**Hand-over after customer visit: small tracked robot chassis**

The customer makes components for hobby robots and school kits. It wants a small tank-type chassis on two tracks, delivered assembled with its drives but without cells or controller. Its buyers add their own electronics.

It will build 50,000 a year on its own lines, for a factory cost of about €6 without cells. It has turning, die casting, moulding, press work, plating, a toolroom and assembly benches. It buys in springs, sintered and headed parts, extrusions, rubber goods, circuit boards and fasteners.

**Needs**
- At most 210 x 110 x 60 mm, loose leads aside, and 300 g with cells.
- Carries 150 g of boards and sensors. Runs free at 0.2 to 0.35 m/s and turns on the spot fully loaded on a smooth floor.
- Used on indoor floors, over cables and pencils: 5 mm under the belly. Each road wheel gives at least 6 mm for no more than 2.5 N, yet the loaded chassis stands level.
- Survives 20 N on any wheel, from a thumb or a wall.
- Cells come out only with a screwdriver, without removing the boards.

**Given parts**
- The customer's stock motor, two off: size 130, can 20.1 x 15.1 x 25 mm, 2 mm shaft, 6 V, 9,100 rpm free, 1 mN m rated, 2 mN m and 0.5 A at stall.
- Four AA cells, up to 14.5 x 50.5 mm.
- An on/off switch, and a socket for their 3.5 x 1.35 mm charger plug.
- Free-ended leads for motors and supply.

**Their existing top parts**
- Deck: two screws from below on the centre line, 149.7 mm apart, seats 37 mm above ground.
- Boards: four supports for small thread-forming screws, measured from the front deck screw:

| Back | Sideways | Height |
|---|---|---|
| 10.4 | 13.8 left | 36 |
| 43.0 | 16.7 right | 51.5 |
| 76.7 | 7.8 left | 48.2 |
| 79.0 | 19.5 right | 48.2 |

The designer's answer:

**What the floor asks of the motors**

Turning on the spot is the hard case, because the tracks scrub sideways. I allow 272 g for the chassis with cells, plus 150 g on top, which is 4.1 N. With four wheels a side at 34.4 mm pitch, the mean distance from the turning centre is 34.4 mm. At a friction of 0.75 that makes 4.1 x 0.75 x 34.4 = 106 N mm. On tracks 80 mm apart each must pull 1.3 N, or 14 mN m at a sprocket of 10.5 mm working radius. I add 3 mN m for the track's own friction, an estimate, so each sprocket needs about 17 mN m.

The stock motor gives 1 mN m. A reduction of 36 to 1 at 60 % efficiency makes 22 mN m rated and 43 at stall. The sprocket then runs free at 252 rpm and moves 66 mm of track a turn: 0.28 m/s, in the middle of the speed band. A worm would give the same ratio in one stage, but at perhaps 35 % efficiency it leaves 13 mN m, too little to turn.

**Fitting cells, motors and wheels into 110 mm**

The cells are heavy, and they must come out with the boards in place, so they go in the belly. Between the suspension arms the lower tub can be 46 mm wide. A cell laid across it needs 50.5 mm plus contacts and doesn't fit. Two rows of two, end to end, take 106 mm between the contacts and leave the space beside them for arm pivots.

Above the ledge the tub widens to 58 mm outside, 55 inside. Two motors set crosswise on one line would need about 73 mm with their shafts. I lay them lengthwise, 28.7 mm apart, toward the tail. That costs one right-angle stage. I choose a crown gear rather than bevels, because its pinion is an ordinary spur gear whose place along the motor shaft hardly matters. The stages are 8 to 22, 8 to 28 and 8 to 30, module 0.5, in moulded acetal. The crown and middle gears run on 1.5 mm steel pins.

The price aim settles how the gearboxes are divided. A left and a right case would need four shell moulds. I use one deep and one shallow shell for both sides and let the shaft leave by either. The output gear is pressed against a collar on the shaft, one way round for the left and the other for the right. The case has a bearing boss on each side, and both lie in saddles of the hull. The saddles take the track's pull, and two screws only hold the case down.

**Wheels that give, on a chassis that doesn't sag**

Fixed wheels would be cheapest, but they can't give 6 mm. Plastic spring fingers moulded on the hull would stand loaded for years and creep. I take eight swing arms of 14.5 mm with steel torsion springs. Each arm starts 17 degrees under level and swings 28 degrees, so the wheel rises 7 mm.

To stand level, the springs must be preloaded against a lower stop. A 0.7 mm wire on a 7.1 mm mean coil gives 0.69 N mm a degree. It is wound for 22 degrees of preload, of which play leaves 20, and holds the wheel down with 1.0 N; after another 28 degrees it pushes with 33 N mm over 14.2 mm, or 2.3 N. Eight wheels at 1.0 N hold 8 N against a weight of 4.1 N. The arm is symmetric about its length and the spring can lie in its well either way round, so one arm and one spring serve all eight stations.

The arm is acetal, because it turns on an ABS stub and carries the ABS wheel on its own axle. No bushes or steel axles are needed, only grease and washer-head screws, which again serves the price. At full rise the rear wheel passes the sprocket's teeth with 1 mm to spare.

**The track**

Separate links would mean 136 mouldings and as many pins for each chassis. One strip of thermoplastic rubber with 68 links does it, moulded curled up as it runs. Its ends meet in knuckles round a 0.8 mm steel pin, so it is laid on after the wheels and can be replaced. Pulled 0.2 mm into its wheels it is 1.3 mm short, 0.35 % of its 375 mm. At 1.5 N for each per cent that is only 0.5 N of tension, so grip alone can't drive it. Twelve teeth work between the end connectors, and horns run in grooves of the wheels.

**The 20 N knock**

I take it square to the axle, at the wheel's outer face, where its lever is longest.
- **Output shaft:** the face lies 22.2 mm beyond the left bearing. 444 N mm on a 2 mm shaft is 565 MPa, so the shaft must be hardened to class 8.8 or above (640 MPa yield); the model only names 23MnB4.
- **Idler stub:** it is 4.67 mm thick where it leaves its collar, 16 mm inside that face: 320 N mm and 32 MPa.
- **Arm pivot:** when the wheel is pushed up, the upper stop under the ledge takes the force, and the stub is left with about 430 N mm, or 30 MPa. Pushed fore or aft it has no such help and bears 470 N mm, or 33 MPa.
- **Arm's axle:** 284 N mm where it leaves its collar, or 29 MPa; acetal yields near 65.

ABS yields near 40 MPa, so the two stubs have little in hand, and their sharp root corners aren't counted. These need a radius and a new sum.

**One hull for everything**

At 50,000 a year a mould pays, and the hull can take over work that brackets would do. It is ABS with 1.4 mm walls. The cavity forms the underside and the bay, the core the inside, and two side slides the pivots, spring wells and idler axles. Walls and ribs are drafted for this. The customer's deck and board supports rise from it too; the tallest, 51.5 mm above ground, has a fin.

The battery door is held by four hooks and one screw, so it needs a screwdriver. It slides forward and drops out.

**Wiring**

Nickel-plated steel contacts put the cells in series for 6 V. Their tags pass through the bay's roof and are folded down, which holds them. A resettable fuse is soldered to the plus tag, because one on the buyer's board can't guard the wires ahead of it against a short. It holds 1.2 A, as both motors stalled draw 1 A, and trips at 2 A, which the slide switch under the nose can bear. It gets hot when it trips, so it lies on its leads clear of the hull. Switch and charging socket are both fed through it; the socket lies across the cells, ahead of the switch. Each motor has a capacitor and two free leads, and the two supply leads end unstripped on opposite sides of the tub, so that they don't short before use.

**Assembly and service**

Contacts go in first and the fuse is soldered on, then come switch and socket, which are pressed and glued. Springs, arms, wheels and idlers follow from the sides. Each gearbox is closed at the bench and its sprocket pressed on with the shaft's inner end on an anvil. It then drops in whole, because the notches for the shafts are open at the top. Tracks, cells and door come last. To lift out a gearbox, one takes off the deck and boards, opens the track and takes out two screws.

**Check against the brief**

The charging contact asked for below isn't in the model that follows, and holds up its release.

- **Size:** met, 186.4 x 95.4 x 51.5 mm over tracks and posts; the wires arch a little higher. The track at the idler stands 1.4 mm ahead of the hull.
- **Mass:** the budget is 258 g with cells and my sum over the pieces 272 g. Both are under 300 g with 23 g cells; to be weighed. NiMH cells of up to 31 g would make 304 g, so the pack's mass must be limited.
- **Speed:** met by calculation, 0.28 m/s free.
- **Turning with 150 g:** met by calculation on a smooth floor, 17 against 22 mN m. At a friction of 1 the motors are at their full rated torque, so carpet will slow and warm them.
- **Belly:** met with the wheels on their lower stops, 6.0 mm under the switch knob and the door screw. As the wheels rise 7 mm, a chassis pressed down level grounds first.
- **Wheel travel and force:** the travel is met, 7 mm. The force isn't shown: at 6 mm the spring takes (20 + 24) x 0.69 / 14.4 = 2.1 N, and the track adds about 0.3 N at a middle wheel. Friction, or a spring wound a few degrees too far, can use up the last 0.1 N, so it must be measured over a batch.
- **Standing level:** not shown, as a tenth in hand rests on estimates, and to be tested. With only 16 degrees of preload left, the rear wheels would reach 0.8 N under 150 g and begin to give; 20 x 0.69 / 13.9 holds 1.0 N. I put the chassis's centre of gravity 12 mm behind the middle of the wheels and that of a load on the deck's middle 9 mm, together (272 x 12 + 150 x 9) / 422 = 11 mm. From rear to front, 0.5, 0.9, 0.5 and 0.2 N a side carry the 2.1 N there: (0.3 x 51.6 + 0.4 x 17.2) / 2.1 = 11 mm. The track's tension adds up to 0.4 N at the rear wheel, so none need bear more than 0.9 N. That takes 18 degrees of preload, and the wheel's force allows 22; if springs can't be wound so closely, a softer one with more preload must be worked out.
- **20 N knock:** not shown until the stubs' corners and the shaft's hardening are settled. Sideways knocks, an upward one on a sprocket and the wall's own flexing aren't counted and must be worked out; then to be tested by drops.
- **Cells, given parts, deck and boards:** met, with 14.8 mm for a cell of 14.5, 106 mm for a row of 101, deck posts 149.7 mm apart and 37 high, and board posts at the four listed places.
- **Cost:** not costed, so the €6 isn't shown; parts, tools and labour must be priced before release. Shared shells, arms and springs and the moulded axles serve it.

Weak spots that stay open: at stall the track pulls 4.1 N and its taut run stretches 2.7 %, so tooth skipping needs a test; if it skips, the band must be stiffer or the teeth deeper. Damping is friction only.

One more must go, since pupils will handle the chassis: safe charging is missed. Nothing stops someone from charging alkaline cells; the socket is for NiMH cells and a current-limited charger only. Charging must run through a contact that only a sleeved NiMH pack with a thermal cut-out reaches; pack and contact have to be worked out and add cost.

design.py (build123d, millimetres) builds the pieces and their assembly, and ends with product, the parts list, where each made piece names the folder of its shop programs. Its other words: bodies: what moves as one, the first standing still; joins: how the copies of a body hold; joints: a tree, each at 0 in the pose drawn; holds_by: the pair that keeps a setting, or hand, or load; flexible: thin and springy; stops: copies that meet at the end of a range; couples: gears, screws, belts and cables; rolls: how it runs on the floor; springs: their two ends; cables: drawn only; order: each copy with the way it comes from, and how far; show: about six seconds of the product at work; set: formed after fitting; along: threaded on before the wire is fixed; in_place: wound, tied or threaded where it sits; carries: the load of its use; yearly: how many are made in a year; spec: the ratings, loads, sizes and flows of such a product; drives: what moves each axis; tools: tool points with their payload. Part 1 of 2:

FILE: design.py
"""Small tracked robot chassis: a moulded tub, two geared 130 motors, eight sprung road wheels and two rubber tracks."""
import functools
import math

from build123d import *


# x forward, y to the left, z up. Places in the side view are (x, z), in the plan (x, y).
SIDES = {"left": 1, "right": -1}
DRAFT = 1  # walls
RIB_DRAFT = 0.6  # ribs, posts and long bores
CORNER_R = 0.6  # inside corners between walls
END_PLAY = 0.2  # each side of a wheel
RUN_PLAY = 0.2  # on the diameter of a moulded axle; axles, pivots and gears are greased

# Thread-forming screws for plastics
SCREW_D, SCREW_PITCH, PILOT_D, CLEAR_D = 2.2, 0.8, 1.6, 2.4  # the pilot is 1.75 at its mouth
PAN_L, PAN_D, PAN_H, PAN_ROOM_D = 6.5, 4.2, 1.8, 4.6
FLANGE_SCREW_L, FLANGE_T, FLANGE_HEAD_D = 6, 0.5, 3.8
AXLE_FLANGE_D, MOUNT_FLANGE_D, MOUNT_SCREW_L = 6, 5.2, 8
BOSS_D, PILOT_DEEP, LONG_PILOT_DEEP = 4.4, 8, 10

# Track: a strip of thermoplastic rubber, 85 Shore A, whose ends are pinned together; it pulls with 1.5 N for each per cent of stretch.
# The sprocket's teeth drive it like a chain and the horns guide it, so it needs little tension.
TRACK_Y, LINKS = 40, 68
TRACK_GRIP = 0.2  # it is drawn so far into its wheels: 1.3 shorter than its path, it pulls with 0.5 N
BAND_T, BAND_W, PAD_H = 1, 11.4, 0.6
PAD_L, PAD_W, PAD_GAP = 4, 4.8, 1.1
SLOT_L, SLOT_W, SLOT_Y = 3.6, 1, 2.8
HORN_TIP, HORN_H, HORN_TAPER = (2.2, 0.9), 2.1, 12
CONNECTOR_T, CONNECTOR_W, TRACK_W, TRACK_PIN_D, TRACK_PIN_SPAN = 1.1, 14.2, 15.4, 0.9, 2.6
CONNECTOR_ROOT_Y, CENTRE_CLAMP = 5.5, (2, 0.8, 0.35)
SPLICE_LINK, SPLICE_GAP, SPLICE_TONGUE_Y, SPLICE_ROOT = 60, 0.5, (1.5, 4), 2  # three knuckles on one end, two tongues on the other
SPLICE_PIN_D, SPLICE_PIN_L, SPLICE_PRESS = 0.8, 15, 0.05
SPLICE_PIN_AT = TRACK_PIN_SPAN / 2, PAD_H / 2  # in its link

# Road wheels, sprockets and idlers
WHEEL_D, WHEEL_W, WHEEL_GROOVE, WHEEL_WEB = 22.5, 15, 3.6, 1.2
RIM_STEP, RIM_INSIDE_D = (0.55, 0.7), 18.6
WHEEL_HUB_D, WHEEL_NOSE_D, HUB_OUT, WHEEL_HUB_IN = 7.2, 8.4, 4.2, -6.5
WHEEL_BOLTS, WHEEL_BOLT_R, BOLT_D, BOLT_H = 12, 7.9, 1.2, 0.7
AXLE_D, AXLE_COLLAR_D = 4.4, 6.4
TEETH, TOOTH_TIP_D, TOOTH_ROOT_D, TOOTH_LAND = 12, 22.4, 19.4, 0.4
DRUM_D = 19.7  # it carries the band, and sets the teeth's pitch just under the track's, so that they hold it back as well as drive it
TOOTH_FLANK, TOOTH_ROUND = 22, 1.4  # the flank leans less than rubber's angle of friction, so it doesn't lift the track
DISC_T, DRUM_T, DRUM_GROOVE = 1.5, 1.6, 2.2  # the groove stops the horns before the band's edge meets the teeth
DIMPLE_R, DIMPLE_D, FACE_RING_D, FACE_RING_DEEP = 7.6, 0.9, 10.8, 0.3
SPROCKET_HUB_D, CAP_D, CAP_DISH_D, CAP_BOLTS, CAP_BOLT_R = 5.2, 5.8, 4.4, 8, 4.1
IDLER_WELL_D, IDLER_HUB_IN, IDLER_FLARE = 7.2, -8.3, 1.3
SPROCKET_PRESS = 0.03  # on the shaft's knurl
DRIVE_Z = 29.3
SPROCKET, IDLER = (-66, DRIVE_Z), (82.6, DRIVE_Z)

# Suspension: four leading arms a side, drawn on their lower stops. Each wheel rises 7; pressed down level, the belly grounds after 6
STATIONS, STATION_PITCH, FIRST_PIVOT_X = 4, 34.4, -58.8
ARM_L, ARM_DROOP, WHEEL_TRAVEL = 14.5, 17, 7
WHEEL_Z = WHEEL_D / 2 - TRACK_GRIP + BAND_T + PAD_H
ARM_DROP, ARM_REACH = ARM_L * math.sin(math.radians(ARM_DROOP)), ARM_L * math.cos(math.radians(ARM_DROOP))
ARM_SWING = ARM_DROOP + math.degrees(math.asin((WHEEL_TRAVEL - ARM_DROP) / ARM_L))
PIVOTS = [(FIRST_PIVOT_X + k * STATION_PITCH, WHEEL_Z + ARM_DROP) for k in range(STATIONS)]
WHEELS = [(x + ARM_REACH, WHEEL_Z) for x, _ in PIVOTS]
SEAT_Y, SEAT_W, SEAT_BOLT_PITCH = 23.8, 12, 9.8  # the square pad under each arm
ARM_PLAY, PIVOT_PLAY, PIVOT_TAPER = 0.15, 0.15, 4  # at each end and on the diameter; the pivot thickens toward its root
ARM_Y = SEAT_Y + ARM_PLAY
CUP_D, CUP_H, CUP_ROUND, ARM_HUB_D, ARM_HUB_H = 11.4, 3.8, 1.6, 6.4, 6
CUP_CORE_D, CUP_CORE_DEEP = (7.5, 9.5), 2
BAR_W, BAR_LOW, BAR_HIGH, ARM_CORE_D = 7, 2, 5.6, 3.6
AXLE_END_Y, PIVOT_END_Y = TRACK_Y + HUB_OUT + END_PLAY, ARM_Y + ARM_HUB_H + ARM_PLAY
LUG_R, LUG_D, LUG_FOOT_D, LUG_CORE_D, LUG_LEAD = 9.5, 3.2, 4.6, 1.4, 0.4  # the lug that the spring presses onto the lower stop
LUG_ROOM, RECESS_Y, RECESS_TOP = 3.6, 20.2, 21  # its curved recess, which ends so many degrees above level
BUFFER_W, BUFFER_Y = 4, 28.4  # the upper stop, under the ledge
WELL_Y, WELL_D, BUMP_Y = 20.8, 8.1, 19.2  # spring well
BUMP_R, BUMP_ROUND, RECESS_BUMP_AT, RECESS_BUMP_R = 5.3, 2.5, (9.2, 3.2), 3.4  # the two bumps inside the wall

# Arm springs: close-wound, right-handed on both sides. Each is pinched and set into its well, where its long leg rests on a sill until the lug slides under it.
# One spring serves all eight arms: 0.69 N mm a degree, so 1.0 N holds a wheel on its lower stop and 2.3 N lifts it fully, at 1060 MPa.
COIL_D, COIL_GAP, SHORT_LEG, LONG_LEG, LEG_ROOM = 7.8, 0.03, 3.4, 9, 0.4
SPRING_WIRE, SPRING_TURNS, SPRING_ANCHOR, SPRING_PRELOAD = 0.7, 2, 90, 22  # full turns; the short leg's place round the pivot, and the preload, in degrees, 2 of which the play takes up
LEG_ANGLE = math.degrees(math.asin((COIL_D + LUG_D) / 2 / LUG_R)) - ARM_DROOP  # of the long leg, above level
COIL_R, COIL_PITCH, COIL_WIND = (COIL_D - SPRING_WIRE) / 2, SPRING_WIRE + COIL_GAP, 360 * SPRING_TURNS + (LEG_ANGLE - 90 - SPRING_ANCHOR) % 360
COIL_RISE = COIL_PITCH * COIL_WIND / 360

# Hull
WALL, RIB_T = 1.4, 1
LENGTH, UPPER_Y, LOWER_Y = 185, 29, 23
FLOOR_Z, LEDGE_Z, TOP_Z = 7.6, 23.8, 45.5
FLOOR_TOP, DECK_Z = FLOOR_Z + WALL, LEDGE_Z + WALL
NOSE = [(68.5, FLOOR_Z), (89, LEDGE_Z), (LENGTH / 2, 34.8), (77.5, TOP_Z)]
LIP_Z = 31.6
TAIL = [(-85, TOP_Z), (-90.8, 40), (WALL - LENGTH / 2, LIP_Z), (-LENGTH / 2, LIP_Z), (-LENGTH / 2, 29.2), (-68, FLOOR_Z)]
NOTCH_W, NOTCH_Z = 7, 27
SADDLES_Y, SADDLE_D, SADDLE_W, SADDLE_T, SADDLE_LEAD = (4.3, 24.2), 4.45, 7.2, 1.2, 0.8  # seats for the gear cases' bearing bosses
DECK_POSTS, DECK_POST_D, DECK_POST_Z = [(72.7, 0), (-77, 0)], 7.6, 37
DECK_WELL_D, DECK_SOCKET_DEEP, DECK_HOLE_D, POST_FIN, POST_FIN_Z = 4.8, 3, 2.6, 6, 29
BOARD_POSTS = [((62.3, 13.8), 36), ((29.7, -16.7), 51.5), ((-4, 7.8), 48.2), ((-6.3, -19.5), 48.2)]
TALL_FIN, TALL_FIN_Z, LOW_FIN, LOW_FIN_Z = 3.6, 44, 4.5, 30
BOARD_PEGS = [((4.8, -8.9), 2.5, 33), ((-1.2, 9.8), 3, 29.5)]  # place, diameter, top
DOMES, DOME_D, DOME_H = [(41.4, -9.1), (38.1, 8), (-37.5, -8.5)], 4.6, 0.9
LEDGE_RIBS = [(64, 1, 33.4), (64, -1, 33.4), (-3.8, 1, 33.4), (28.8, -1, 44), (-74.5, 1, 28), (-74.5, -1, 28)]  # x, side, top
CROSS_RIB_X, MOTOR_RIB_X, MOTOR_STOP_X, MOTOR_STOP_Y, MOTOR_STOP_Z = 40.5, -27.2, -10.8, (9, 16), 32
LEDGE_MARKS, LEDGE_MARK_D = (67.5, 60, 40, 21, 0, -8, -33, -78.5), 4
ROOF_MARKS, ROOF_MARK_D, MARK_DEEP = [(x, y) for x in (49.5, 12.5) for y in (-12, 12)], 5.6, 0.15

# Battery bay for four AA cells (IEC LR6, 14.5 x 50.5 at most), two rows of two
CELL_D, CELL_L, CELL_PIP_D, CELL_PIP_H, CELL_Y = 14.3, 50.3, 5.1, 1.2, 7.4
CELL_Z = (FLOOR_TOP + LEDGE_Z) / 2
BAY_X, BAY_Y, BAY_WALL = (-53.6, 54.4), 14.8, 1.3
DIVIDER_Z, ROOF_WINDOW_X, ROOF_WINDOWS = 20.8, (-8, 5.5), [(0.7, 4.8), (11.5, BAY_Y)]
WINDOW_RIBS, WINDOW_RIB_DEEP, WINDOW_RIB_ROOT = [(ROOF_WINDOWS[0][1], -1.6), (ROOF_WINDOWS[1][0], 1.3)], 0.2, 0.6  # a sunk rib slopes into each window: its root, and how far it reaches
TONGUES, TONGUE_TIPS, TONGUE_TIP_H, TONGUE_BEVEL = [(0.1, 2.4), (13.6, BAY_Y + 0.8)], [(-1.8, 0.6), (0.6, 4)], 0.6, 0.45  # a tongue with two bevelled tips in each window
TONGUE_Z, CELL_ROOM = 21, 0.3  # ribs and tongues cradle the cells where they meet
BAY_CORNER_R, BAY_EDGE_R = 2, 0.8
GROOVE, GROOVE_LIP, LIP_OVER, BACKING, BACKING_Y, BACKING_LEAD = 1.1, 0.7, 1, 0.65, 3.1, (0.5, 3)  # the contacts' slots
CELL_MARK, CELL_MARK_PIP, CELL_MARK_DEEP, POLE_BAR, POLE_X = (32, 6), (2, 2.6), 0.25, (3.6, 1), 12  # each cell's outline and poles in the roof
CONTACT_T, CONTACT_W, CONTACT_H, CONTACT_R = 0.3, 12, 14.4, 1
BRIDGE_W = CONTACT_W + 2 * CELL_Y
TAG_W, TAG_HOLE_D = 3.2, 1
FOLD_R, FOLD_L = 0.2, 6.8  # each tag is folded forward on top of the bay, which holds its contact in
FOLD_Y = DECK_Z - CELL_Z - FOLD_R
FOLD_TAG_H = FOLD_Y - CONTACT_H / 2 + math.pi / 2 * (FOLD_R + CONTACT_T / 2) + FOLD_L
CLAW_W, CLAW_SPAN, CLAW_H, CLAW_R, CLAW_GAP = 1.6, 4.6, 1.5, 0.2, 0.5  # claws that hold a cell spring
FRONT_FACE, REAR_FACE = BAY_X[1] - BACKING - CONTACT_T, BAY_X[0] + BACKING + CONTACT_T
CELL_SPRING_D, CELL_SPRING_WIRE, CELL_SPRING_COILS, CELL_SPRING_FREE = 6, 0.6, 3, 9
CELL_SPRING_L = FRONT_FACE - REAR_FACE - 2 * CELL_L
CELLS = [(face - way * k * CELL_L, -way * CELL_Y, way) for face, way in ((FRONT_FACE, 1), (REAR_FACE, -1)) for k in (1, 2)]  # minus end, and the way to the plus end

# Battery door: it slides forward and drops out
DOOR_X, DOOR_Y, DOOR_R, DOOR_PLAY, DOOR_SLIDE = (-55, 60.5), 16.3, 1.5, 0.2, 5.5
DOOR_SCREW_X, DOOR_TAB_W, DOOR_TAB_H, DOOR_TAB_FLOOR, DOOR_BOSS_Z = -60.5, 8.4, 1.5, 1.2, 16.2
HOOKS_X, HOOK_L, HOOK_Y, HOOK_T, HOOK_PLAY = (-2, 54), 5, (DOOR_Y + DOOR_PLAY, 18), 1.2, 0.2
HOOK_TOE, HOOK_LEAD, HOOK_CAP_T = 2.4, 0.4, 1  # each toe slides over the floor into a covered way, which is cored from the side, behind a road wheel
HOOK_WAY_Y, HOOK_WAY_Z = HOOK_Y[1] + 0.3, FLOOR_TOP + HOOK_T + 2 * HOOK_PLAY
KNOB_NOTCH = (5.6, 6)
LABEL_X, LABEL_SIZE, LABEL_DEEP, ARROW_AT = 2.2, (16.5, 24), 0.2, (-48, 4)
DOOR_RIB_X, DOOR_RIB_H = (-49, 45), 2
GUARD_X, GUARD_Y, GUARD_W, GUARD_H = (57.6, 68), (13, 21), (1.6, 2.5), 0.8

# Slide switch and charging socket
SWITCH_X, SWITCH_Z, SWITCH_SIZE = 62.3, 16.6, (5.8, 11, 5)
SWITCH_POCKET_Z, SWITCH_RIBS_Y = 20.4, (-3, 3)  # it is pressed between crush ribs down to a bed, and glued all round
SWITCH_BASE_T, SWITCH_PIN_PITCH, SWITCH_PIN_H, SWITCH_CLAW = 0.8, 3, 2.6, (0.9, 0.9, 1.8)  # the frame's four claws: depth, width and place
KNOB_W, KNOB_Z, KNOB_TRAVEL, KNOB_ROOM = 2.8, 6, 2.4, 0.8
SOCKET_AT, SOCKET_SIZE = (-89.6, -18, 32.5), (11.5, 5.2, 7)
PLUG_ROOM_D, PLUG_DEEP, PLUG_PIN_D, SOCKET_TAGS_X, SOCKET_TAG_H = 3.9, 8.5, 1.3, (10.7, 5.5), 3  # for a 3.5 x 1.35 barrel plug
CRADLE_T, CRADLE_Z, CRADLE_L, CRADLE_FRONT_Z, CRADLE_MOUTH_D = 1.2, 38, 6.5, 36.5, 4.4
CRADLE_PLAY = 0.1  # the glue line along both cheeks; the socket is glued to the back stop too
CRUSH_X, CRUSH_D, CRUSH_GRIP = (1.5, 5), 1.1, 0.2  # crush ribs that grip socket and switch while the glue sets

# Resettable fuse: one lead lies on the plus tag, and the body ahead of it, clear of the hull, since it gets hot when it trips
FUSE_AT, FUSE_SIZE = (57.5, -CELL_Y - 1, DECK_Z + CONTACT_T), (11.7, 6.9, 3)
FUSE_LEAD_D, FUSE_LEAD_L, FUSE_PITCH = 0.5, 5.5, 5.1

# Motor, size 130 (FA-130 pattern)
MOTOR_D, MOTOR_FLATS, MOTOR_L, MOTOR_CAP, MOTOR_BOSS_D, MOTOR_BOSS_H = 20.1, 15.1, 25, 5, 6.1, 1.6
END_BOSS_D, END_BOSS_H = 10, 2.3  # on the brush end
SHAFT_D, MOTOR_SHAFT_L = 2, 9
TERMINAL_X, TERMINAL_Z, TERMINAL_OUT = 22, 5, 9.7  # from the motor's face, its axis and its middle
MOTOR_X, MOTOR_Z = -38.4, 40
MOTOR_RPM, MOTOR_RATED, MOTOR_STALL, GEAR_EFFICIENCY = 9100, 0.001, 0.002, 0.6
CAPACITOR_D, CAPACITOR_T, CAPACITOR_X, CAPACITOR_LEAD_D = 5, 2, 29.5, 0.5

# Gear train, module 0.5: 8 to 22, 8 to 28, 8 to 30
# With the play on the pins taken up, the contact ratio is 1.2 or more in all three meshes.
MODULE, PRESSURE_ANGLE, THINNING, WHEEL_ADDENDUM = 0.5, 20, 0.05, 0.6
CLOSER = 0.05  # off each centre distance, since the load parts the gears by the play on their pins
PINION_TEETH, PINION_SHIFT, PINION_TIP_D, PINION_ROOT_D, MOTOR_PINION_ROOT_D = 8, 0.4, 5.3, 2.9, 3.15
CROWN_TEETH, MIDDLE_TEETH, OUTPUT_TEETH = 22, 28, 30
RATIO = CROWN_TEETH * MIDDLE_TEETH * OUTPUT_TEETH / PINION_TEETH**3
PINION_X, PINION_L = -42.4, 5
CROWN_R, CROWN_TOOTH_R, CROWN_LEVELS = 6.2, (5.25, 5.5, 5.8, 6.15), (1.7, 2.75, 4.1)  # the teeth's sections; tip, root and back from the seam
CROWN_THINNING = 0.12  # off each face tooth: all of the backlash to the motor's pinion
CROWN_PLAY, STEADY_D, STEADY_R = 0.05, 2.4, 5  # to its thrust collar, and to the steady behind the mesh that keeps it from tipping
MIDDLE_LEVELS, OUTPUT_LEVELS = (4.6, 6.75), (1.3, 4.35)  # from the seam, and from the output gear's end
GEAR_HUB_D, OUTPUT_HUB_D, GEAR_WEB, GEAR_RIM, GEAR_PLAY, PRESS = 3.8, 3.6, 1.2, 1.1, 0.15, 0.04
GATE_PAD_R, GATE_PAD_D = 4.2, 1.4  # on the output gear's web, which keeps the gate mark off its thrust faces
PIN_D, PIN_L, PIN_PLAY = 1.5, 14, 0.15
OUTPUT_Y, OUTPUT_KNURLS = (1.5, 44), [(10.5, 17), (34, 43)]  # knurls under the gear and the sprocket
COLLAR_Y, COLLAR_D, COLLAR_T, COLLAR_ROUND, OUTPUT_GEAR_L = 17.85, 3.2, 0.6, 0.15, 7.6  # the output gear is pressed up to the shaft's collar, either way round

# Gear case: a deep shell to the left of the seam and a shallow one to the right
SEAM_Y = {"left": 11.7, "right": -17}
CASE_WALL, CASE_DEEP, CASE_SHALLOW, GEAR_ROOM, MOTOR_ROOM = 1.1, 8.5, -4.4, 0.3, 0.15
PIN_SEAT, PIN_BOSS_END, PIN_FLOOR, SEAT_PLAY = -1, 11.8, 0.9, 0.1
THRUST_D, THRUST_H = 2.8, 0.5  # collars that keep the gears' gate marks off the wall
BEARING_D, BEARING_ENDS, BEARING_FLARE = 4.2, (-9.8, 13.6), 1.3
CASE_LUGS = [(-42.6, 47.8), (-72, 39.5), (-42.6, 31.5)]
LUG_HEAD_D, LUG_BOSS_D, LUG_BOSS_END, SPIGOT_D, SPIGOT_H, LUG_SEAT = 6.4, 4.2, 7.6, 3.6, 1, -2.5
EARS, EAR_W, EAR_T, EAR_Z, EAR_HOLE_D = [(-44, 11.6), (-58, -7.8)], 7, 2.2, 33, 2.6
CASE_ROUND, SHOULDER_ROUND, BELL_HOLE_D = 0.6, 3, 3
SLIT_W, CASE_EYE_D, CASE_EYE_X, TERMINAL_WINDOW = 0.6, 4, -28, (5.5, 13.6)
CROWN = (-51.5, MOTOR_Z)

WIRE_OUTSIDE_D, TAPE_L, TAPE_T = 1.5, 19, 0.3


def lean(height, draft=DRAFT):
    return abs(height) * math.tan(math.radians(draft))


def polar(centre, radius, angle):
    return centre[0] + radius * math.cos(math.radians(angle)), centre[1] + radius * math.sin(math.radians(angle))


def bearing(a, b):
    return math.degrees(math.atan2(b[1] - a[1], b[0] - a[0]))


def centre_distance(teeth):
    return MODULE * ((teeth + PINION_TEETH) / 2 + PINION_SHIFT) - CLOSER


def middle_axis():
    """The middle gear lies above the line from the output gear to the crown gear."""
    a, b, c = centre_distance(OUTPUT_TEETH), centre_distance(MIDDLE_TEETH), math.dist(SPROCKET, CROWN)
    return polar(SPROCKET, a, bearing(SPROCKET, CROWN) + math.degrees(math.acos((a * a + c * c - b * b) / (2 * a * c))))


MIDDLE = middle_axis()
MOUNTS = [(x, seam + y) for seam in SEAM_Y.values() for x, y in EARS]


# ---------------------------------------------------------------- features that many pieces share
def pegs(spots, d, root, end, draft=RIB_DRAFT, along="z", mode=Mode.ADD):
    """Round posts or holes along z (spots in the plan) or y (spots in the side view): d across at the end, wider toward the root."""
    long, way = abs(end - root), math.copysign(1, end - root)
    planes = [Plane((a, b, root), z_dir=(0, 0, way)) if along == "z" else Plane((a, root, b), z_dir=(0, way, 0)) for a, b in spots]
    add([Solid.make_cone(d / 2 + lean(long, draft), d / 2, long, p) if draft else Solid.make_cylinder(d / 2, long, p) for p in planes], mode=mode)


def blocks(spans, root, end, draft=RIB_DRAFT, mode=Mode.ADD):
    """Upright ribs or pockets, each ((x0, x1), (y0, y1)) at the end and wider toward the root."""
    grow, high, solids = lean(end - root, draft), abs(end - root), []
    for (x0, x1), (y0, y1) in spans:
        long, wide = abs(x1 - x0) + 2 * grow, abs(y1 - y0) + 2 * grow
        foot = Plane(((x0 + x1) / 2, (y0 + y1) / 2, root), x_dir=(1, 0, 0), z_dir=(0, -math.copysign(1, end - root), 0))
        solids.append(Solid.make_wedge(long, high, wide, grow, grow, long - grow, wide - grow, foot.shift_origin(foot.from_local_coords((-long / 2, 0, 0))).offset(-wide / 2)))
    add(solids, mode=mode)


def about(middle, size):
    return middle - size / 2, middle + size / 2


def both_sides(x, y):
    return [(x, y), (x, (-y[1], -y[0]))]


def side_plane(y):
    return Plane.XZ.offset(-y)


def outline(points, plane, rounded=()):
    """rounded: the points that are inside corners."""
    with BuildSketch(plane) as sketch:
        with BuildLine():
            Polyline(*points, close=True)
        make_face()
        if rounded:
            fillet([vertices().sort_by_distance((*point, 0))[0] for point in rounded], CORNER_R)
    return sketch.sketch


def turned(points, mode=Mode.ADD, rounded=()):
    revolve(outline(points, Plane.XZ, rounded), Axis.Z, mode=mode)


def mirrored(half):
    """Both halves of an outline that is symmetric about its second axis."""
    return half + [(-a, b) for a, b in reversed(half)]


# ---------------------------------------------------------------- hull
@functools.cache
def tub_room(wall):
    """What lies inside walls of that thickness, open to the top."""
    sky = 60
    nose_top = polar(NOSE[1], sky, bearing(NOSE[1], NOSE[2]))
    ledge = LEDGE_Z + wall
    lower = [(LOWER_Y - wall - lean(ledge, RIB_DRAFT), 0), (LOWER_Y - wall + lean(sky - ledge, RIB_DRAFT), sky)]
    upper = [(UPPER_Y - wall, ledge), (UPPER_Y - wall + lean(sky - ledge, RIB_DRAFT), sky)]
    with BuildPart() as room:
        for half in (lower, upper):
            with BuildPart():
                with BuildSketch(Plane.XZ):
                    Polygon(TAIL[-1], *NOSE[:2], nose_top, (TAIL[-2][0], nose_top[1]), TAIL[-2], align=None)
                    offset(amount=-wall, kind=Kind.INTERSECTION)
                extrude(amount=UPPER_Y, both=True)
                extrude(outline(mirrored(half), Plane.YZ), LENGTH, both=True, mode=Mode.INTERSECT)
                if wall == WALL:
                    fillet(edges().filter_by_position(Axis.Z, 0, sky - 1), CORNER_R)
    return room.part


def door_outline(z, grow, ahead=0):
    with BuildSketch(Plane.XY.offset(z)) as door:
        with Locations(((sum(DOOR_X) + ahead) / 2, 0)):
            RectangleRounded(DOOR_X[1] + ahead - DOOR_X[0] + 2 * grow, 2 * (DOOR_Y + grow), DOOR_R + grow)
        with Locations((DOOR_SCREW_X + DOOR_TAB_W / 2, 0)):
            SlotCenterToCenter(DOOR_TAB_W, DOOR_TAB_W + 2 * grow)
    return door.sketch


def lug_recess(pivot):
    """The curved recess in which an arm's lug and its spring's long leg swing; its lower end stops the lug."""
    short = math.degrees((LUG_ROOM - LUG_D) / 2 / LUG_R)
    return SlotArc(Edge.make_circle(LUG_R, Plane((*pivot, 0)), short - ARM_DROOP, RECESS_TOP), LUG_ROOM)


def along_leg(pivot, angle, radius, long):
    """The place so far along a line that leaves a circle round the pivot at that angle above level."""
    return polar(polar(pivot, radius, angle - 90), long, angle)


def hook_entries():
    """The pockets through which the door's hooks go in."""
    with BuildPart() as entries:
        for x in HOOKS_X:
            blocks(both_sides((x + HOOK_TOE, x + HOOK_L + DOOR_SLIDE + DOOR_PLAY), (DOOR_Y, HOOK_WAY_Y)), FLOOR_Z, HOOK_WAY_Z, 0)
    return entries.part


def crush_ribs(spots, bed, top):
    pegs(spots, CRUSH_D, bed - 0.5, top - 1, 0)
    pegs(spots, CRUSH_D - 2 * lean(1, 15), top - 1, top, 15)


def hull_fittings():
    """Bay, posts, bosses and ribs, all standing up from under the floor and trimmed inside the walls."""
    with BuildPart() as inside:
        # The bumps behind the spring wells and the lugs' recesses
        with BuildSketch(side_plane(LOWER_Y)):
            for x, z in PIVOTS:
                for left, right, top, r in ((x - BUMP_R, x + BUMP_R + BUMP_ROUND / 2, z + BUMP_R, BUMP_ROUND),
                                            (*about(x + RECESS_BUMP_AT[0], 2 * RECESS_BUMP_R), z + RECESS_BUMP_AT[1] + RECESS_BUMP_R, RECESS_BUMP_R - 0.4)):
                    with BuildLine():
                        hump = FilletPolyline((left - lean(top - FLOOR_Z), FLOOR_Z), (left, top), (right, top), (right + lean(top - FLOOR_Z), FLOOR_Z), radius=r)
                        Line(hump @ 1, hump @ 0)
                    make_face()
        extrude(amount=2 * LOWER_Y)
        blocks([(about(0, LENGTH), about(0, 2 * BUMP_Y - 0.3))], DECK_Z, FLOOR_Z, mode=Mode.SUBTRACT)
        pegs([SPROCKET], 2 * (tip_radius(OUTPUT_TEETH) + GEAR_ROOM + CASE_WALL + 0.1), -LOWER_Y, LOWER_Y, 0, "y", Mode.SUBTRACT)  # room for the gear cases
        # Battery bay and the frame over the door's recess
        with BuildPart():
            blocks([((BAY_X[0] - BAY_WALL, BAY_X[1] + BAY_WALL), about(0, 2 * (BAY_Y + BAY_WALL)))], FLOOR_Z, DECK_Z)
            fillet(edges().filter_by_position(Axis.Z, FLOOR_TOP, LEDGE_Z), BAY_CORNER_R)
            fillet(edges().group_by(Axis.Z)[-1], BAY_EDGE_R)
            extrude(door_outline(FLOOR_Z, DOOR_PLAY + WALL, DOOR_SLIDE), 2 * WALL)
            fillet(faces().filter_by(Plane.XY).sort_by(Axis.Z)[-2].inner_wires()[0].edges(), CORNER_R)
        for x in HOOKS_X:  # caps over the hooks' entries and over the ways for their toes
            blocks(both_sides((x + HOOK_TOE, x + HOOK_L + DOOR_SLIDE + DOOR_PLAY + HOOK_CAP_T), (BAY_Y, HOOK_WAY_Y + HOOK_CAP_T)), FLOOR_Z, HOOK_WAY_Z + WALL)
            blocks(both_sides((x - DOOR_PLAY - HOOK_CAP_T, x + HOOK_TOE + HOOK_CAP_T), (BAY_Y, LOWER_Y)), FLOOR_Z, HOOK_WAY_Z + HOOK_CAP_T)
        for x, y in DOMES:
            with Locations((x, y, DECK_Z)):
                Cone(DOME_D / 2, DOME_D / 4, DOME_H, align=(Align.CENTER, Align.CENTER, Align.MIN))
        pegs(DECK_POSTS, DECK_POST_D, FLOOR_Z, DECK_POST_Z)
        for x, y in DECK_POSTS:
            blocks([(about(x, RIB_T), about(y, 2 * POST_FIN)), ((x, x + math.copysign(POST_FIN, x)), about(y, RIB_T))], FLOOR_Z, POST_FIN_Z)
        for spot, top in BOARD_POSTS:
            pegs([spot], BOSS_D, FLOOR_Z, top)
        (x, y), _ = BOARD_POSTS[1]
        blocks([(about(x, 2 * TALL_FIN), about(y + RIB_T, RIB_T))], LEDGE_Z, TALL_FIN_Z)
        (x, y), _ = BOARD_POSTS[0]
        blocks([((x, BAY_X[1]), about(y, RIB_T))], FLOOR_Z, LEDGE_Z)
        (x, y), _ = BOARD_POSTS[2]
        blocks([((x - LOW_FIN, x), about(y, RIB_T))], LEDGE_Z, LOW_FIN_Z)
        for spot, d, top in BOARD_PEGS:
            pegs([spot], d, LEDGE_Z, top)
        # Saddles that place each gear case by its two bearing bosses, and take the track's pull and knocks on the sprocket
        x, z = SPROCKET
        seat, mouth = about(x, SADDLE_D), about(x, SADDLE_D + SADDLE_LEAD)
        with BuildPart():
            blocks([span for y in SADDLES_Y for span in both_sides(about(x, SADDLE_W), about(y, SADDLE_T))], FLOOR_Z, z + SADDLE_LEAD)
            pegs([SPROCKET], SADDLE_D, -UPPER_Y, UPPER_Y, 0, "y", Mode.SUBTRACT)
            extrude(outline([(seat[0], z), (seat[1], z), (mouth[1], z + SADDLE_LEAD), (mouth[0], z + SADDLE_LEAD)], Plane.XZ), UPPER_Y, both=True, mode=Mode.SUBTRACT)
        # Bosses for the gear cases and the door's screw
        pegs(MOUNTS, BOSS_D, FLOOR_Z, EAR_Z)
        (inner_x, inner_y), (outer_x, outer_y), (post_x, post_y) = MOUNTS[1], MOUNTS[3], BOARD_POSTS[3][0]
        blocks([(about(outer_x, 3), (outer_y, -UPPER_Y))], LEDGE_Z, EAR_Z - 0.5)  # webs where a boss stands close to a wall
        blocks([((inner_x, BAY_X[0]), about(inner_y, 3)), (about(post_x, 3), (post_y, -BAY_Y))], FLOOR_Z, LEDGE_Z)
        pegs([(DOOR_SCREW_X, 0)], BOSS_D, FLOOR_Z, DOOR_BOSS_Z)
        # Ribs: across the tub, under and ahead of the motors, and on the ledges
        blocks([(about(CROSS_RIB_X, RIB_T), about(0, 2 * LOWER_Y))], FLOOR_Z, LEDGE_Z)
        blocks([(about(MOTOR_RIB_X, RIB_T), about(0, 2 * UPPER_Y))], FLOOR_Z, MOTOR_Z - MOTOR_D / 2 - MOTOR_ROOM - CASE_WALL - 0.1)
        blocks(both_sides(about(MOTOR_STOP_X, RIB_T), MOTOR_STOP_Y), LEDGE_Z, MOTOR_STOP_Z)
        for x, side, top in LEDGE_RIBS:
            rib = [(side * (LOWER_Y - 1), LEDGE_Z), (side * UPPER_Y, LEDGE_Z), (side * UPPER_Y, top), (side * (UPPER_Y - 3), top)]
            with BuildPart():
                extrude(outline(rib, Plane.YZ.offset(x)), RIB_T, both=True)
                blocks([(about(x, RIB_T), about(0, 2 * UPPER_Y))], LEDGE_Z, TOP_Z, mode=Mode.INTERSECT)
        # Cradle of the charging socket: two cheeks, a bed, a back stop and a front wall that is notched for the plug
        (x, y, z), (long, wide, high) = SOCKET_AT, SOCKET_SIZE
        blocks([((x, x + CRADLE_L), (y + s * wide / 2 - s * RIB_T, y + s * (wide / 2 + CRADLE_T))) for s in (1, -1)], FLOOR_Z, CRADLE_Z)
        blocks([((x + long - RIB_T, x + long + CRADLE_T), (y - wide / 2 - CRADLE_T, y + wide / 2))], FLOOR_Z, z + high)
        blocks([(about(x + CRADLE_L / 3, RIB_T), (y + s * wide / 2, y + s * (wide / 2 + 3))) for s in (1, -1)], FLOOR_Z, CRADLE_Z - 1.5)
        blocks([((WALL - LENGTH / 2, x + RIB_T), about(y, wide + 2 * CRADLE_T - 0.2))], FLOOR_Z, CRADLE_FRONT_Z)
        blocks([((x, x + long), about(y, wide + CRADLE_PLAY))], TOP_Z, z, 0, Mode.SUBTRACT)
        with BuildSketch(Plane.YZ.offset(x)):
            with Locations((y, z + high)):
                SlotCenterToCenter(high, CRADLE_MOUTH_D, rotation=90)
        extrude(amount=-2 * CRADLE_T, mode=Mode.SUBTRACT)
        ribs = [(x + along, across) for along in CRUSH_X for across in about(y, wide - CRUSH_GRIP + CRUSH_D)]
        crush_ribs(ribs, z, CRADLE_Z)
        # Pocket of the switch, which stands on a ledge at each end
        wide, long, _ = SWITCH_SIZE
        blocks([(about(SWITCH_X, wide + 2 * CRADLE_T), about(0, long + 2 * CRADLE_T))], FLOOR_Z, SWITCH_POCKET_Z)
        blocks([(about(SWITCH_X, wide + CRADLE_PLAY), about(0, long + CRADLE_PLAY))], SWITCH_POCKET_Z, SWITCH_Z, mode=Mode.SUBTRACT)
        blocks([(about(SWITCH_X, wide - RIB_T / 2), about(0, long - 1.5 * RIB_T))], SWITCH_Z, FLOOR_TOP + WALL, mode=Mode.SUBTRACT)
        crush_ribs([(x, y) for x in about(SWITCH_X, wide - CRUSH_GRIP + CRUSH_D) for y in SWITCH_RIBS_Y], SWITCH_Z, SWITCH_POCKET_Z)
        add(tub_room(WALL / 2), mode=Mode.INTERSECT)
    return inside.part


@functools.cache
def hull_underside():
    """The hollows that open downward: door recess, battery bay, contact slots and screw wells."""
    with BuildPart() as hollow:
        rear, front = BAY_X
        for end, way, middles, wide in ((front, -1, (CELL_Y, -CELL_Y), CONTACT_W), (rear, 1, (0,), BRIDGE_W)):
            blocks([((end, end + way * GROOVE / 2), about(y, wide + 0.3)) for y in middles], FLOOR_Z, LEDGE_Z)
            blocks([((end + way * GROOVE / 2, end + way * GROOVE), about(y, wide + 0.3)) for y in middles], FLOOR_Z, LEDGE_Z, 0)
            blocks([((end + way * GROOVE, end + 3 * way * GROOVE), about(y, wide - 2 * LIP_OVER)) for y in middles], FLOOR_Z, LEDGE_Z)
            face = end + way * BACKING  # ribs behind the contacts, each with a lead-in
            rib = [(end - way, FLOOR_TOP), (face - way * BACKING_LEAD[0], FLOOR_TOP), (face, FLOOR_TOP + BACKING_LEAD[1]), (face, LEDGE_Z), (end - way, LEDGE_Z)]
            for y in (*about(CELL_Y, 2 * BACKING_Y), *about(-CELL_Y, 2 * BACKING_Y)):
                extrude(outline(rib, side_plane(y)), 0.6, both=True, mode=Mode.SUBTRACT)
        with BuildPart():
            blocks([((rear + GROOVE + GROOVE_LIP, front - GROOVE - GROOVE_LIP), about(0, 2 * BAY_Y))], FLOOR_Z, LEDGE_Z)
            fillet(edges().filter_by(Axis.X).group_by(Axis.Z)[-1], CORNER_R)
        blocks([(ROOF_WINDOW_X, about(0, 2 * BAY_Y))], FLOOR_Z, LEDGE_Z)
        blocks([((rear + 6, front - 6), about(0, RIB_T))], LEDGE_Z + 1, DIVIDER_Z, mode=Mode.SUBTRACT)
        with BuildSketch(Plane.XY.offset(LEDGE_Z)):  # which way each cell lies
            for x, y, way in CELLS:
                middle = x + way * CELL_L / 2
                with Locations((middle, y)):
                    RectangleRounded(*CELL_MARK, 0.8)
                with Locations((middle + way * CELL_MARK[0] / 2, y)):
                    Rectangle(2 * CELL_MARK_PIP[0], CELL_MARK_PIP[1])
                with Locations(*[(at, y) for at in about(middle, 2 * POLE_X)]):
                    Rectangle(*POLE_BAR, mode=Mode.SUBTRACT)
                with Locations((middle + way * POLE_X, y)):
                    Rectangle(*POLE_BAR, rotation=90, mode=Mode.SUBTRACT)
        extrude(amount=CELL_MARK_DEEP)
        extrude(door_outline(FLOOR_Z - GUARD_H, DOOR_PLAY, DOOR_SLIDE), WALL + GUARD_H)
        add(hook_entries())
        pegs([(DOOR_SCREW_X, 0)], PILOT_D, FLOOR_Z, DOOR_BOSS_Z - 1.2)
        pegs(DECK_POSTS, DECK_WELL_D, FLOOR_Z, DECK_POST_Z - DECK_SOCKET_DEEP - WALL)
    return hollow.part


@functools.cache
def hull_side_holes():
    """The hollows that open to the left: spring wells, the lugs' recesses, pilot holes and the ways for the door's hooks."""
    with BuildPart() as hollow:
        with BuildSketch(side_plane(SEAT_Y)):
            for pivot in PIVOTS:
                with Locations(pivot):
                    Circle(WELL_D / 2)
                    Rectangle(COIL_D / 2, SHORT_LEG + LEG_ROOM, rotation=SPRING_ANCHOR, align=(Align.MIN, Align.MAX))  # the short leg bears on its outer side
                sill = [along_leg(pivot, LEG_ANGLE, WELL_D / 2, long) for long in (0, LONG_LEG - 1)]
                lifted = [along_leg(pivot, LEG_ANGLE + ARM_SWING, COIL_D / 2 - SPRING_WIRE - LEG_ROOM, long) for long in (LONG_LEG - LEG_ROOM, 0)]
                Polygon(*sill, *lifted, align=None)
        extrude(amount=SEAT_Y - WELL_Y)
        with BuildSketch(side_plane(SEAT_Y)):
            for pivot in PIVOTS:
                lug_recess(pivot)
        extrude(amount=SEAT_Y - RECESS_Y)
        pegs(PIVOTS, WELL_D - 0.2, SEAT_Y, SEAT_Y - 0.4, 45, "y")  # lead-in
        pegs(PIVOTS, AXLE_D, WELL_Y, PIVOT_END_Y, PIVOT_TAPER, "y", Mode.SUBTRACT)
        pegs(PIVOTS, PILOT_D, PIVOT_END_Y, PIVOT_END_Y - PILOT_DEEP, along="y")
        for x in HOOKS_X:
            way = [(x - DOOR_PLAY, FLOOR_TOP), (x + HOOK_TOE, FLOOR_TOP), (x + HOOK_TOE, HOOK_WAY_Z), (x - DOOR_PLAY, HOOK_WAY_Z)]
            extrude(outline(way, side_plane(DOOR_Y)), SEAT_Y - DOOR_Y, dir=(0, 1, 0), taper=-RIB_DRAFT)
        pegs([IDLER], PILOT_D, AXLE_END_Y, AXLE_END_Y - LONG_PILOT_DEEP, along="y")
    return hollow.part


def hull_top_holes():
    """The hollows that open upward."""
    with BuildPart() as hollow:
        # Ways for the switch knob and the solder tags; windows in the bay's roof
        blocks([(about(SWITCH_X, KNOB_W + KNOB_ROOM), about(0, KNOB_W + KNOB_TRAVEL + KNOB_ROOM))], FLOOR_Z, SWITCH_Z, 0)
        blocks(both_sides((BAY_X[1] - GROOVE - 0.1, BAY_X[1] - 0.1), about(CELL_Y, TAG_W + 0.6)), LEDGE_Z, DECK_Z, 0)
        blocks([((BAY_X[0] + 0.1, BAY_X[0] + GROOVE + 0.1), about(0, TAG_W + 0.6))], LEDGE_Z, DECK_Z, 0)
        blocks([span for y in ROOF_WINDOWS for span in both_sides(ROOF_WINDOW_X, y)], LEDGE_Z, DECK_Z, 0)
        # Holes from above
        pegs(DECK_POSTS, DECK_WELL_D, DECK_POST_Z, DECK_POST_Z - DECK_SOCKET_DEEP, DRAFT)
        pegs(DECK_POSTS, DECK_HOLE_D, DECK_POST_Z, POST_FIN_Z, 0)
        for spot, top in BOARD_POSTS:
            pegs([spot], PILOT_D, top, top - LONG_PILOT_DEEP)
        pegs(MOUNTS, PILOT_D, EAR_Z, EAR_Z - PILOT_DEEP + 1)
        # Ejector marks
        marks = [(x, s * (UPPER_Y + LOWER_Y - 2 * WALL) / 2) for x in LEDGE_MARKS for s in (1, -1)]
        pegs(marks, LEDGE_MARK_D, DECK_Z, DECK_Z - MARK_DEEP, 0)
        pegs(ROOF_MARKS, ROOF_MARK_D, DECK_Z, DECK_Z - MARK_DEEP, 0)
    return hollow.part


def window_ribs_and_tongues():
    """The ribs hang from the roof, and the tongues stand out from the divider and the bay's walls; all are hollowed to the cells."""
    top, (rear, front) = DECK_Z - WINDOW_RIB_DEEP, ROOF_WINDOW_X
    with BuildPart() as cradle:
        for root, reach in WINDOW_RIBS:
            under = root - math.copysign(WINDOW_RIB_ROOT, reach)
            rib = [(under, TONGUE_Z), (root + reach, TONGUE_Z), (root + reach, LEDGE_Z), (root, top), (under, top)]
            for side in SIDES.values():
                extrude(outline([(side * y, z) for y, z in rib], Plane.YZ.offset(rear)), front - rear, dir=(1, 0, 0))
        blocks([span for y in TONGUES for span in both_sides((TONGUE_TIPS[0][0], TONGUE_TIPS[-1][1]), y)], TONGUE_Z, LEDGE_Z, 0)
        tips = [span for x0, x1 in TONGUE_TIPS for y0, y1 in TONGUES for span in both_sides((x0 + TONGUE_BEVEL, x1 - TONGUE_BEVEL), (y0 + TONGUE_BEVEL, y1 - TONGUE_BEVEL))]
        blocks(tips, LEDGE_Z, LEDGE_Z + TONGUE_TIP_H, math.degrees(math.atan2(TONGUE_BEVEL, TONGUE_TIP_H)))
        with Locations((0, CELL_Y, CELL_Z), (0, -CELL_Y, CELL_Z)):
            Cylinder(CELL_D / 2 + CELL_ROOM, CELL_L, rotation=(0, 90, 0), mode=Mode.SUBTRACT)
    return cradle.part


def hull_side_fittings():
    """Pads, pivots, upper stops and the idler's axle on the left side."""
    with BuildPart() as side:
        with BuildSketch(side_plane(SEAT_Y)):
            with Locations(*PIVOTS):
                RectangleRounded(SEAT_W, SEAT_W, 1)
        extrude(amount=SEAT_Y - LOWER_Y + WALL / 2)
        pegs([(a, b) for x, z in PIVOTS for a in about(x, SEAT_BOLT_PITCH) for b in about(z, SEAT_BOLT_PITCH)], BOLT_D, SEAT_Y, SEAT_Y + BOLT_H, 5, "y")
        pegs(PIVOTS, AXLE_D, WELL_Y, PIVOT_END_Y, PIVOT_TAPER, "y")
        meets_y, meets_z, root = ARM_Y + BAR_LOW, WHEEL_Z + WHEEL_TRAVEL + BAR_W / 2, LOWER_Y - WALL / 2
        buffer = [(root, meets_z - lean(meets_y - root, RIB_DRAFT)), (BUFFER_Y, meets_z + lean(BUFFER_Y - meets_y, RIB_DRAFT)), (BUFFER_Y, LEDGE_Z + WALL / 2), (root, LEDGE_Z + WALL / 2)]
        for pivot in PIVOTS:
            extrude(outline(buffer, Plane.YZ.offset(polar(pivot, ARM_L, ARM_SWING - ARM_DROOP)[0])), BUFFER_W / 2, both=True)
        pegs([IDLER], AXLE_COLLAR_D, UPPER_Y, UPPER_Y + IDLER_FLARE, 45, "y")
        pegs([IDLER], AXLE_COLLAR_D, UPPER_Y - WALL / 2, TRACK_Y + IDLER_HUB_IN - END_PLAY, DRAFT, "y")
        pegs([IDLER], AXLE_D, UPPER_Y, AXLE_END_Y, along="y")
        chamfer([e for e in side.edges().filter_by(GeomType.CIRCLE) if abs(e.radius - AXLE_D / 2) < 0.01 and min(abs(e.center().Y - y) for y in (PIVOT_END_Y, AXLE_END_Y)) < 0.01], 0.2)
    return side.part

@functools.cache
def make_hull():
    with BuildPart() as hull:
        extrude(outline(NOSE + TAIL, Plane.XZ), UPPER_Y, both=True)
        half = [(LOWER_Y, 0), (LOWER_Y, LEDGE_Z - lean(UPPER_Y - LOWER_Y)), (UPPER_Y, LEDGE_Z), (UPPER_Y, TOP_Z)]
        extrude(outline(mirrored(half), Plane.YZ, mirrored(half[1:2])), LENGTH, both=True, mode=Mode.INTERSECT)
        add(tub_room(WALL), mode=Mode.SUBTRACT)
        with BuildSketch(Plane.XZ):  # notches for the output shafts
            with Locations((SPROCKET[0], TOP_Z)):
                SlotOverall(2 * (TOP_Z - NOTCH_Z), NOTCH_W, rotation=90)
        extrude(amount=UPPER_Y + 1, both=True, mode=Mode.SUBTRACT)
        add(hull_fittings())
        side = hull_side_fittings()
        add([side, side.mirror(Plane.XZ)])
        with BuildSketch(Plane.XY.offset(FLOOR_Z)):  # guards beside the switch
            with Locations((sum(GUARD_X) / 2, 0)):
                Rectangle(GUARD_X[1] - GUARD_X[0], 2 * GUARD_Y[1])
            fillet(vertices().group_by(Axis.X)[-1], 2)
            with Locations((sum(GUARD_X) / 2 - GUARD_W[0], 0)):
                Rectangle(GUARD_X[1] - GUARD_X[0], 2 * (GUARD_Y[1] - GUARD_W[1]), mode=Mode.SUBTRACT)
            Rectangle(LENGTH, 2 * GUARD_Y[0], mode=Mode.SUBTRACT)
        extrude(amount=-GUARD_H)
        add([hull_underside(), hull_side_holes(), hull_side_holes().mirror(Plane.XZ)], mode=Mode.SUBTRACT)
        add(hull_top_holes(), mode=Mode.SUBTRACT)
        add(window_ribs_and_tongues())
    return hull.part


def make_battery_door():
    with BuildPart() as door:
        extrude(door_outline(FLOOR_Z, 0), WALL)
        with BuildSketch(Plane.XY.offset(FLOOR_Z)):  # raised tab for the screw
            with Locations((DOOR_SCREW_X + 0.75, 0)):
                SlotCenterToCenter(1.5, DOOR_TAB_W)
        extrude(amount=-DOOR_TAB_H)
        fillet(door.edges().group_by(Axis.Z)[0], 1)
        pegs([(DOOR_SCREW_X, 0)], PAN_ROOM_D, FLOOR_Z - DOOR_TAB_H, FLOOR_TOP - DOOR_TAB_FLOOR, DRAFT, mode=Mode.SUBTRACT)
        pegs([(DOOR_SCREW_X, 0)], CLEAR_D, FLOOR_Z, FLOOR_TOP, 0, mode=Mode.SUBTRACT)
        blocks([((DOOR_X[1] - KNOB_NOTCH[0], DOOR_X[1]), about(0, KNOB_NOTCH[1]))], FLOOR_Z, FLOOR_TOP, 0, Mode.SUBTRACT)
        for x in HOOKS_X:  # each hook has a foot on the door's edge and a toe with a lead-in
            heel, front, low = x + HOOK_TOE + DOOR_PLAY, x + HOOK_L, FLOOR_TOP + HOOK_PLAY
            blocks(both_sides((heel, front), (DOOR_Y, HOOK_Y[1])), FLOOR_Z, FLOOR_TOP, 0)
            hook = [(x, low + HOOK_LEAD), (x + 3 * HOOK_LEAD, low), (heel, low), (heel, FLOOR_TOP), (front, FLOOR_TOP), (front, low + HOOK_T), (x, low + HOOK_T)]
            for side in SIDES.values():
                extrude(outline(hook, side_plane(side * HOOK_Y[0])), HOOK_Y[1] - HOOK_Y[0], dir=(0, side, 0))
        blocks([(DOOR_RIB_X, about(0, RIB_T))], FLOOR_TOP, FLOOR_TOP + DOOR_RIB_H, DRAFT)
        with BuildSketch(Plane.XY.offset(FLOOR_Z)):  # label field and the arrow that shows the way to slide
            with Locations((LABEL_X, 0)):
                Rectangle(*LABEL_SIZE)
            with Locations(ARROW_AT):
                Polygon((-5, -1.5), (2, -1.5), (2, -2.5), (5, 0), (2, 2.5), (2, 1.5), (-5, 1.5), align=None)
        extrude(amount=LABEL_DEEP, mode=Mode.SUBTRACT)
    return door.part


# ---------------------------------------------------------------- running gear; z is the axle, pointing outward
def make_swing_arm():
    """The cup stands on z = 0 round the pivot, and the wheel's axle lies along +x. One shape serves both sides."""
    collar, axle_end, lug_end = TRACK_Y + WHEEL_HUB_IN - END_PLAY - ARM_Y, AXLE_END_Y - ARM_Y, RECESS_Y + END_PLAY - ARM_Y
    with BuildPart() as arm:
        pegs([(0, 0)], CUP_D, 0, CUP_H, 0)
        fillet(arm.edges().group_by(Axis.Z)[-1], CUP_ROUND)
        with BuildSketch(Plane.XY.offset(BAR_LOW)):
            with Locations((ARM_L / 2, 0)):
                SlotCenterToCenter(ARM_L, BAR_W)
        extrude(amount=BAR_HIGH - BAR_LOW, taper=DRAFT)
        fillet(arm.edges().group_by(Axis.Z)[-1], 0.2)
        pegs([(0, 0)], ARM_HUB_D, BAR_HIGH, ARM_HUB_H, DRAFT)
        pegs([(ARM_L, 0)], AXLE_COLLAR_D - 0.2, BAR_HIGH, collar, DRAFT)
        pegs([(ARM_L, 0)], AXLE_D, collar, axle_end)
        chamfer(arm.edges().group_by(Axis.Z)[-1], 0.2)
        pegs([(LUG_R, 0)], LUG_FOOT_D, BAR_LOW, END_PLAY, DRAFT)
        pegs([(LUG_R, 0)], LUG_D - 0.06, END_PLAY, lug_end)
        chamfer(arm.edges().group_by(Axis.Z)[0], LUG_LEAD)
        with BuildSketch():
            Circle(CUP_CORE_D[1] / 2)
            Circle(CUP_CORE_D[0] / 2, mode=Mode.SUBTRACT)
        extrude(amount=CUP_CORE_DEEP, mode=Mode.SUBTRACT)
        pegs([(0, 0)], AXLE_D + PIVOT_PLAY, 0, ARM_HUB_H + ARM_PLAY, PIVOT_TAPER, mode=Mode.SUBTRACT)  # it bears over the hub's whole length
        pegs([(LUG_R, 0)], LUG_CORE_D, lug_end, BAR_LOW, mode=Mode.SUBTRACT)
        pegs([(ARM_L, 0)], ARM_CORE_D, BAR_LOW, collar - 1.3, DRAFT, mode=Mode.SUBTRACT)
        pegs([(ARM_L, 0)], PILOT_D, axle_end, axle_end - LONG_PILOT_DEEP, mode=Mode.SUBTRACT)
    return arm.part


def make_arm_spring():
    """Round z, from the short leg at z = 0 to the long one."""
    with BuildPart() as spring:
        with BuildLine():
            coil = add(Edge.make_helix(COIL_PITCH, COIL_RISE, COIL_R).rotate(Axis.Z, SPRING_ANCHOR)).edge()
            legs = Line(coil @ 0, coil @ 0 - (coil % 0) * SHORT_LEG), Line(coil @ 1, coil @ 1 + (coil % 1) * LONG_LEG)
        for path in (coil, *legs):
            with BuildSketch(Plane(path @ 0, z_dir=path % 0)):
                Circle(SPRING_WIRE / 2)
            sweep(path=path, is_frenet=True)
    return spring.part


def make_road_wheel():
    r, half, bore, hub = WHEEL_D / 2, WHEEL_W / 2, (AXLE_D + RUN_PLAY) / 2, WHEEL_HUB_D / 2
    groove, dish, rim = WHEEL_GROOVE / 2, WHEEL_GROOVE / 2 + WHEEL_WEB, RIM_INSIDE_D / 2
    mouth = bore + lean(HUB_OUT - WHEEL_HUB_IN - 0.3, RIB_DRAFT)
    drum = [(hub, groove - lean(r - hub)), (r, groove), (r, half - RIM_STEP[1]), (r - RIM_STEP[0], half - RIM_STEP[1]), (r - RIM_STEP[0], half), (rim, half), (rim - lean(half - dish, 2), dish)]
    back, nose, neck = [(a, -b) for a, b in reversed(drum)], (WHEEL_NOSE_D / 2 + 0.1, dish), (hub + lean(half - dish), -dish)
    with BuildPart() as wheel:
        turned([*drum, nose, (WHEEL_NOSE_D / 2, HUB_OUT), (bore, HUB_OUT), (mouth, WHEEL_HUB_IN + 0.3), (mouth + 0.3, WHEEL_HUB_IN), (hub, WHEEL_HUB_IN), neck, *back],
               rounded=[drum[0], drum[-1], nose, neck, back[0], back[-1]])
        fillet([e for e in wheel.edges().filter_by(GeomType.CIRCLE) if abs(e.center().Z) > half - RIM_STEP[1] - 0.01 and (e.radius > r - 0.01 or abs(e.center().Z) > half - 0.01)], 0.3)
        pegs([polar((0, 0), WHEEL_BOLT_R, 360 * k / WHEEL_BOLTS) for k in range(WHEEL_BOLTS)], BOLT_D - 0.3, dish, dish + BOLT_H, 12)
    return wheel.part


def toothed_wheel(hub, neck):
    """Two toothed discs and two plain ones that carry the band. A tooth points along +x; neck is the hub's radius behind the outer disc."""
    half, tip, drum = WHEEL_W / 2, TOOTH_TIP_D / 2, DRUM_D / 2
    thin = lean(drum - hub, RIB_DRAFT)

    def discs(r):
        return [(hub, DRUM_GROOVE / 2 - thin), (drum, DRUM_GROOVE / 2), (drum, DRUM_GROOVE / 2 + DRUM_T), (r, DRUM_GROOVE / 2 + DRUM_T + thin), (r, half - DISC_T - thin), (TOOTH_ROOT_D / 2 - 0.2, half - DISC_T), (tip, half - DISC_T), (tip, half), (0, half)]

    root, sunk = TOOTH_ROOT_D / 2, TOOTH_ROOT_D / 2 - 1
    foot = TOOTH_LAND / 2 + lean(tip - sunk, TOOTH_FLANK)
    with BuildSketch() as star:
        Circle(root)
        with PolarLocations(0, TEETH):
            Polygon((sunk, -foot), (tip - 0.01, -TOOTH_LAND / 2), (tip - 0.01, TOOTH_LAND / 2), (sunk, foot), align=None)
        fillet([v for v in vertices() if math.hypot(v.X, v.Y) < root + 0.01], TOOTH_ROUND)
    with BuildPart() as wheel:
        section = discs(neck) + [(a, -b) for a, b in reversed(discs(hub))]
        turned(section, rounded=[point for point in section if point[0] in (hub, neck)])
        with BuildSketch(Plane.XY.offset(half), Plane(origin=(0, 0, -half), x_dir=(1, 0, 0), z_dir=(0, 0, -1))):
            Circle(tip + 1)
            add(star.sketch, mode=Mode.SUBTRACT)
        extrude(amount=-DISC_T - 0.5, mode=Mode.SUBTRACT)
        pegs([polar((0, 0), DIMPLE_R, 360 * k / TEETH) for k in range(TEETH)], DIMPLE_D / 2, half, half - FACE_RING_DEEP, 35, mode=Mode.SUBTRACT)
        pegs([(0, 0)], FACE_RING_D - 0.4, half, half - FACE_RING_DEEP, 30, mode=Mode.SUBTRACT)
    return wheel.part


def make_sprocket():
    half, floor = WHEEL_W / 2, WHEEL_W / 2 - FACE_RING_DEEP
    with BuildPart() as sprocket:
        add(toothed_wheel(SPROCKET_HUB_D / 2, SPROCKET_HUB_D / 2))
        pegs([(0, 0)], CAP_D - 0.2, floor, half, 20)
        pegs([(0, 0)], CAP_DISH_D - 1, half, half - 0.6, 40, mode=Mode.SUBTRACT)
        pegs([polar((0, 0), CAP_BOLT_R, 360 * k / CAP_BOLTS) for k in range(CAP_BOLTS)], BOLT_D - 0.3, floor, half, 25)
        pegs([(0, 0)], SHAFT_D - SPROCKET_PRESS, -half, OUTPUT_Y[1] - TRACK_Y, 0, mode=Mode.SUBTRACT)
        pegs([(0, 0)], SHAFT_D - SPROCKET_PRESS, -half, 0.5 - half, 30, mode=Mode.SUBTRACT)
    return sprocket.part


def make_idler():
    half = WHEEL_W / 2
    with BuildPart() as idler:
        add(toothed_wheel(WHEEL_HUB_D / 2, IDLER_WELL_D / 2 + WHEEL_WEB))
        pegs([(0, 0)], WHEEL_HUB_D, -half, IDLER_HUB_IN, DRAFT)
        with BuildPart(mode=Mode.SUBTRACT):
            pegs([(0, 0)], IDLER_WELL_D, half, HUB_OUT, DRAFT)
            fillet(edges().group_by(Axis.Z)[0], CORNER_R - 0.1)
        pegs([(0, 0)], AXLE_D + RUN_PLAY, IDLER_HUB_IN, HUB_OUT, mode=Mode.SUBTRACT)
        pegs([(0, 0)], AXLE_D + RUN_PLAY, IDLER_HUB_IN, IDLER_HUB_IN + 0.4, 45, mode=Mode.SUBTRACT)
    return idler.part


# ---------------------------------------------------------------- track
def track_runs():
    """The wheels that the middle of the band wraps, anticlockwise in the side view: centre, radius, and the angles at which it arrives and leaves."""
    drum, wheel = [(d + BAND_T) / 2 - TRACK_GRIP for d in (DRUM_D, WHEEL_D)]
    wraps = [(SPROCKET, drum), (WHEELS[0], wheel), (WHEELS[-1], wheel), (IDLER, drum)]
    leaves = [bearing(a, b) - math.degrees(math.acos((r - s) / math.dist(a, b))) for (a, r), (b, s) in zip(wraps, wraps[1:] + wraps[:1])]
    return [(c, r, leaves[k - 1], leaves[k - 1] + (leaves[k] - leaves[k - 1]) % 360) for k, (c, r) in enumerate(wraps)]


def track_loop(out, y=0):
    """The face inside a line that runs so far outside the middle of the band."""
    runs = track_runs()
    with BuildSketch(side_plane(y)) as loop:
        with BuildLine():
            for (c, r, a0, a1), (c2, r2, b0, _) in zip(runs, runs[1:] + runs[:1]):
                ThreePointArc(*[polar(c, r + out, a) for a in (a0, (a0 + a1) / 2, a1)])
                Line(polar(c, r + out, a1), polar(c2, r2 + out, b0))
        make_face()
    return loop.sketch


def track_legs():
    """The arcs and straights of the band's middle: each one's length, and its place and outward angle so far along it."""
    runs, legs = track_runs(), []
    for (c, r, a0, a1), (c2, r2, b0, _) in zip(runs, runs[1:] + runs[:1]):
        legs.append((r * math.radians(a1 - a0), lambda s, c=c, r=r, a=a0: (polar(c, r, a + math.degrees(s / r)), a + math.degrees(s / r))))
        legs.append((math.dist(polar(c, r, a1), polar(c2, r2, b0)), lambda s, p=polar(c, r, a1), a=a1: (polar(p, s, a + 90), a)))
    return legs


TRACK_PATH = sum(long for long, _ in track_legs())
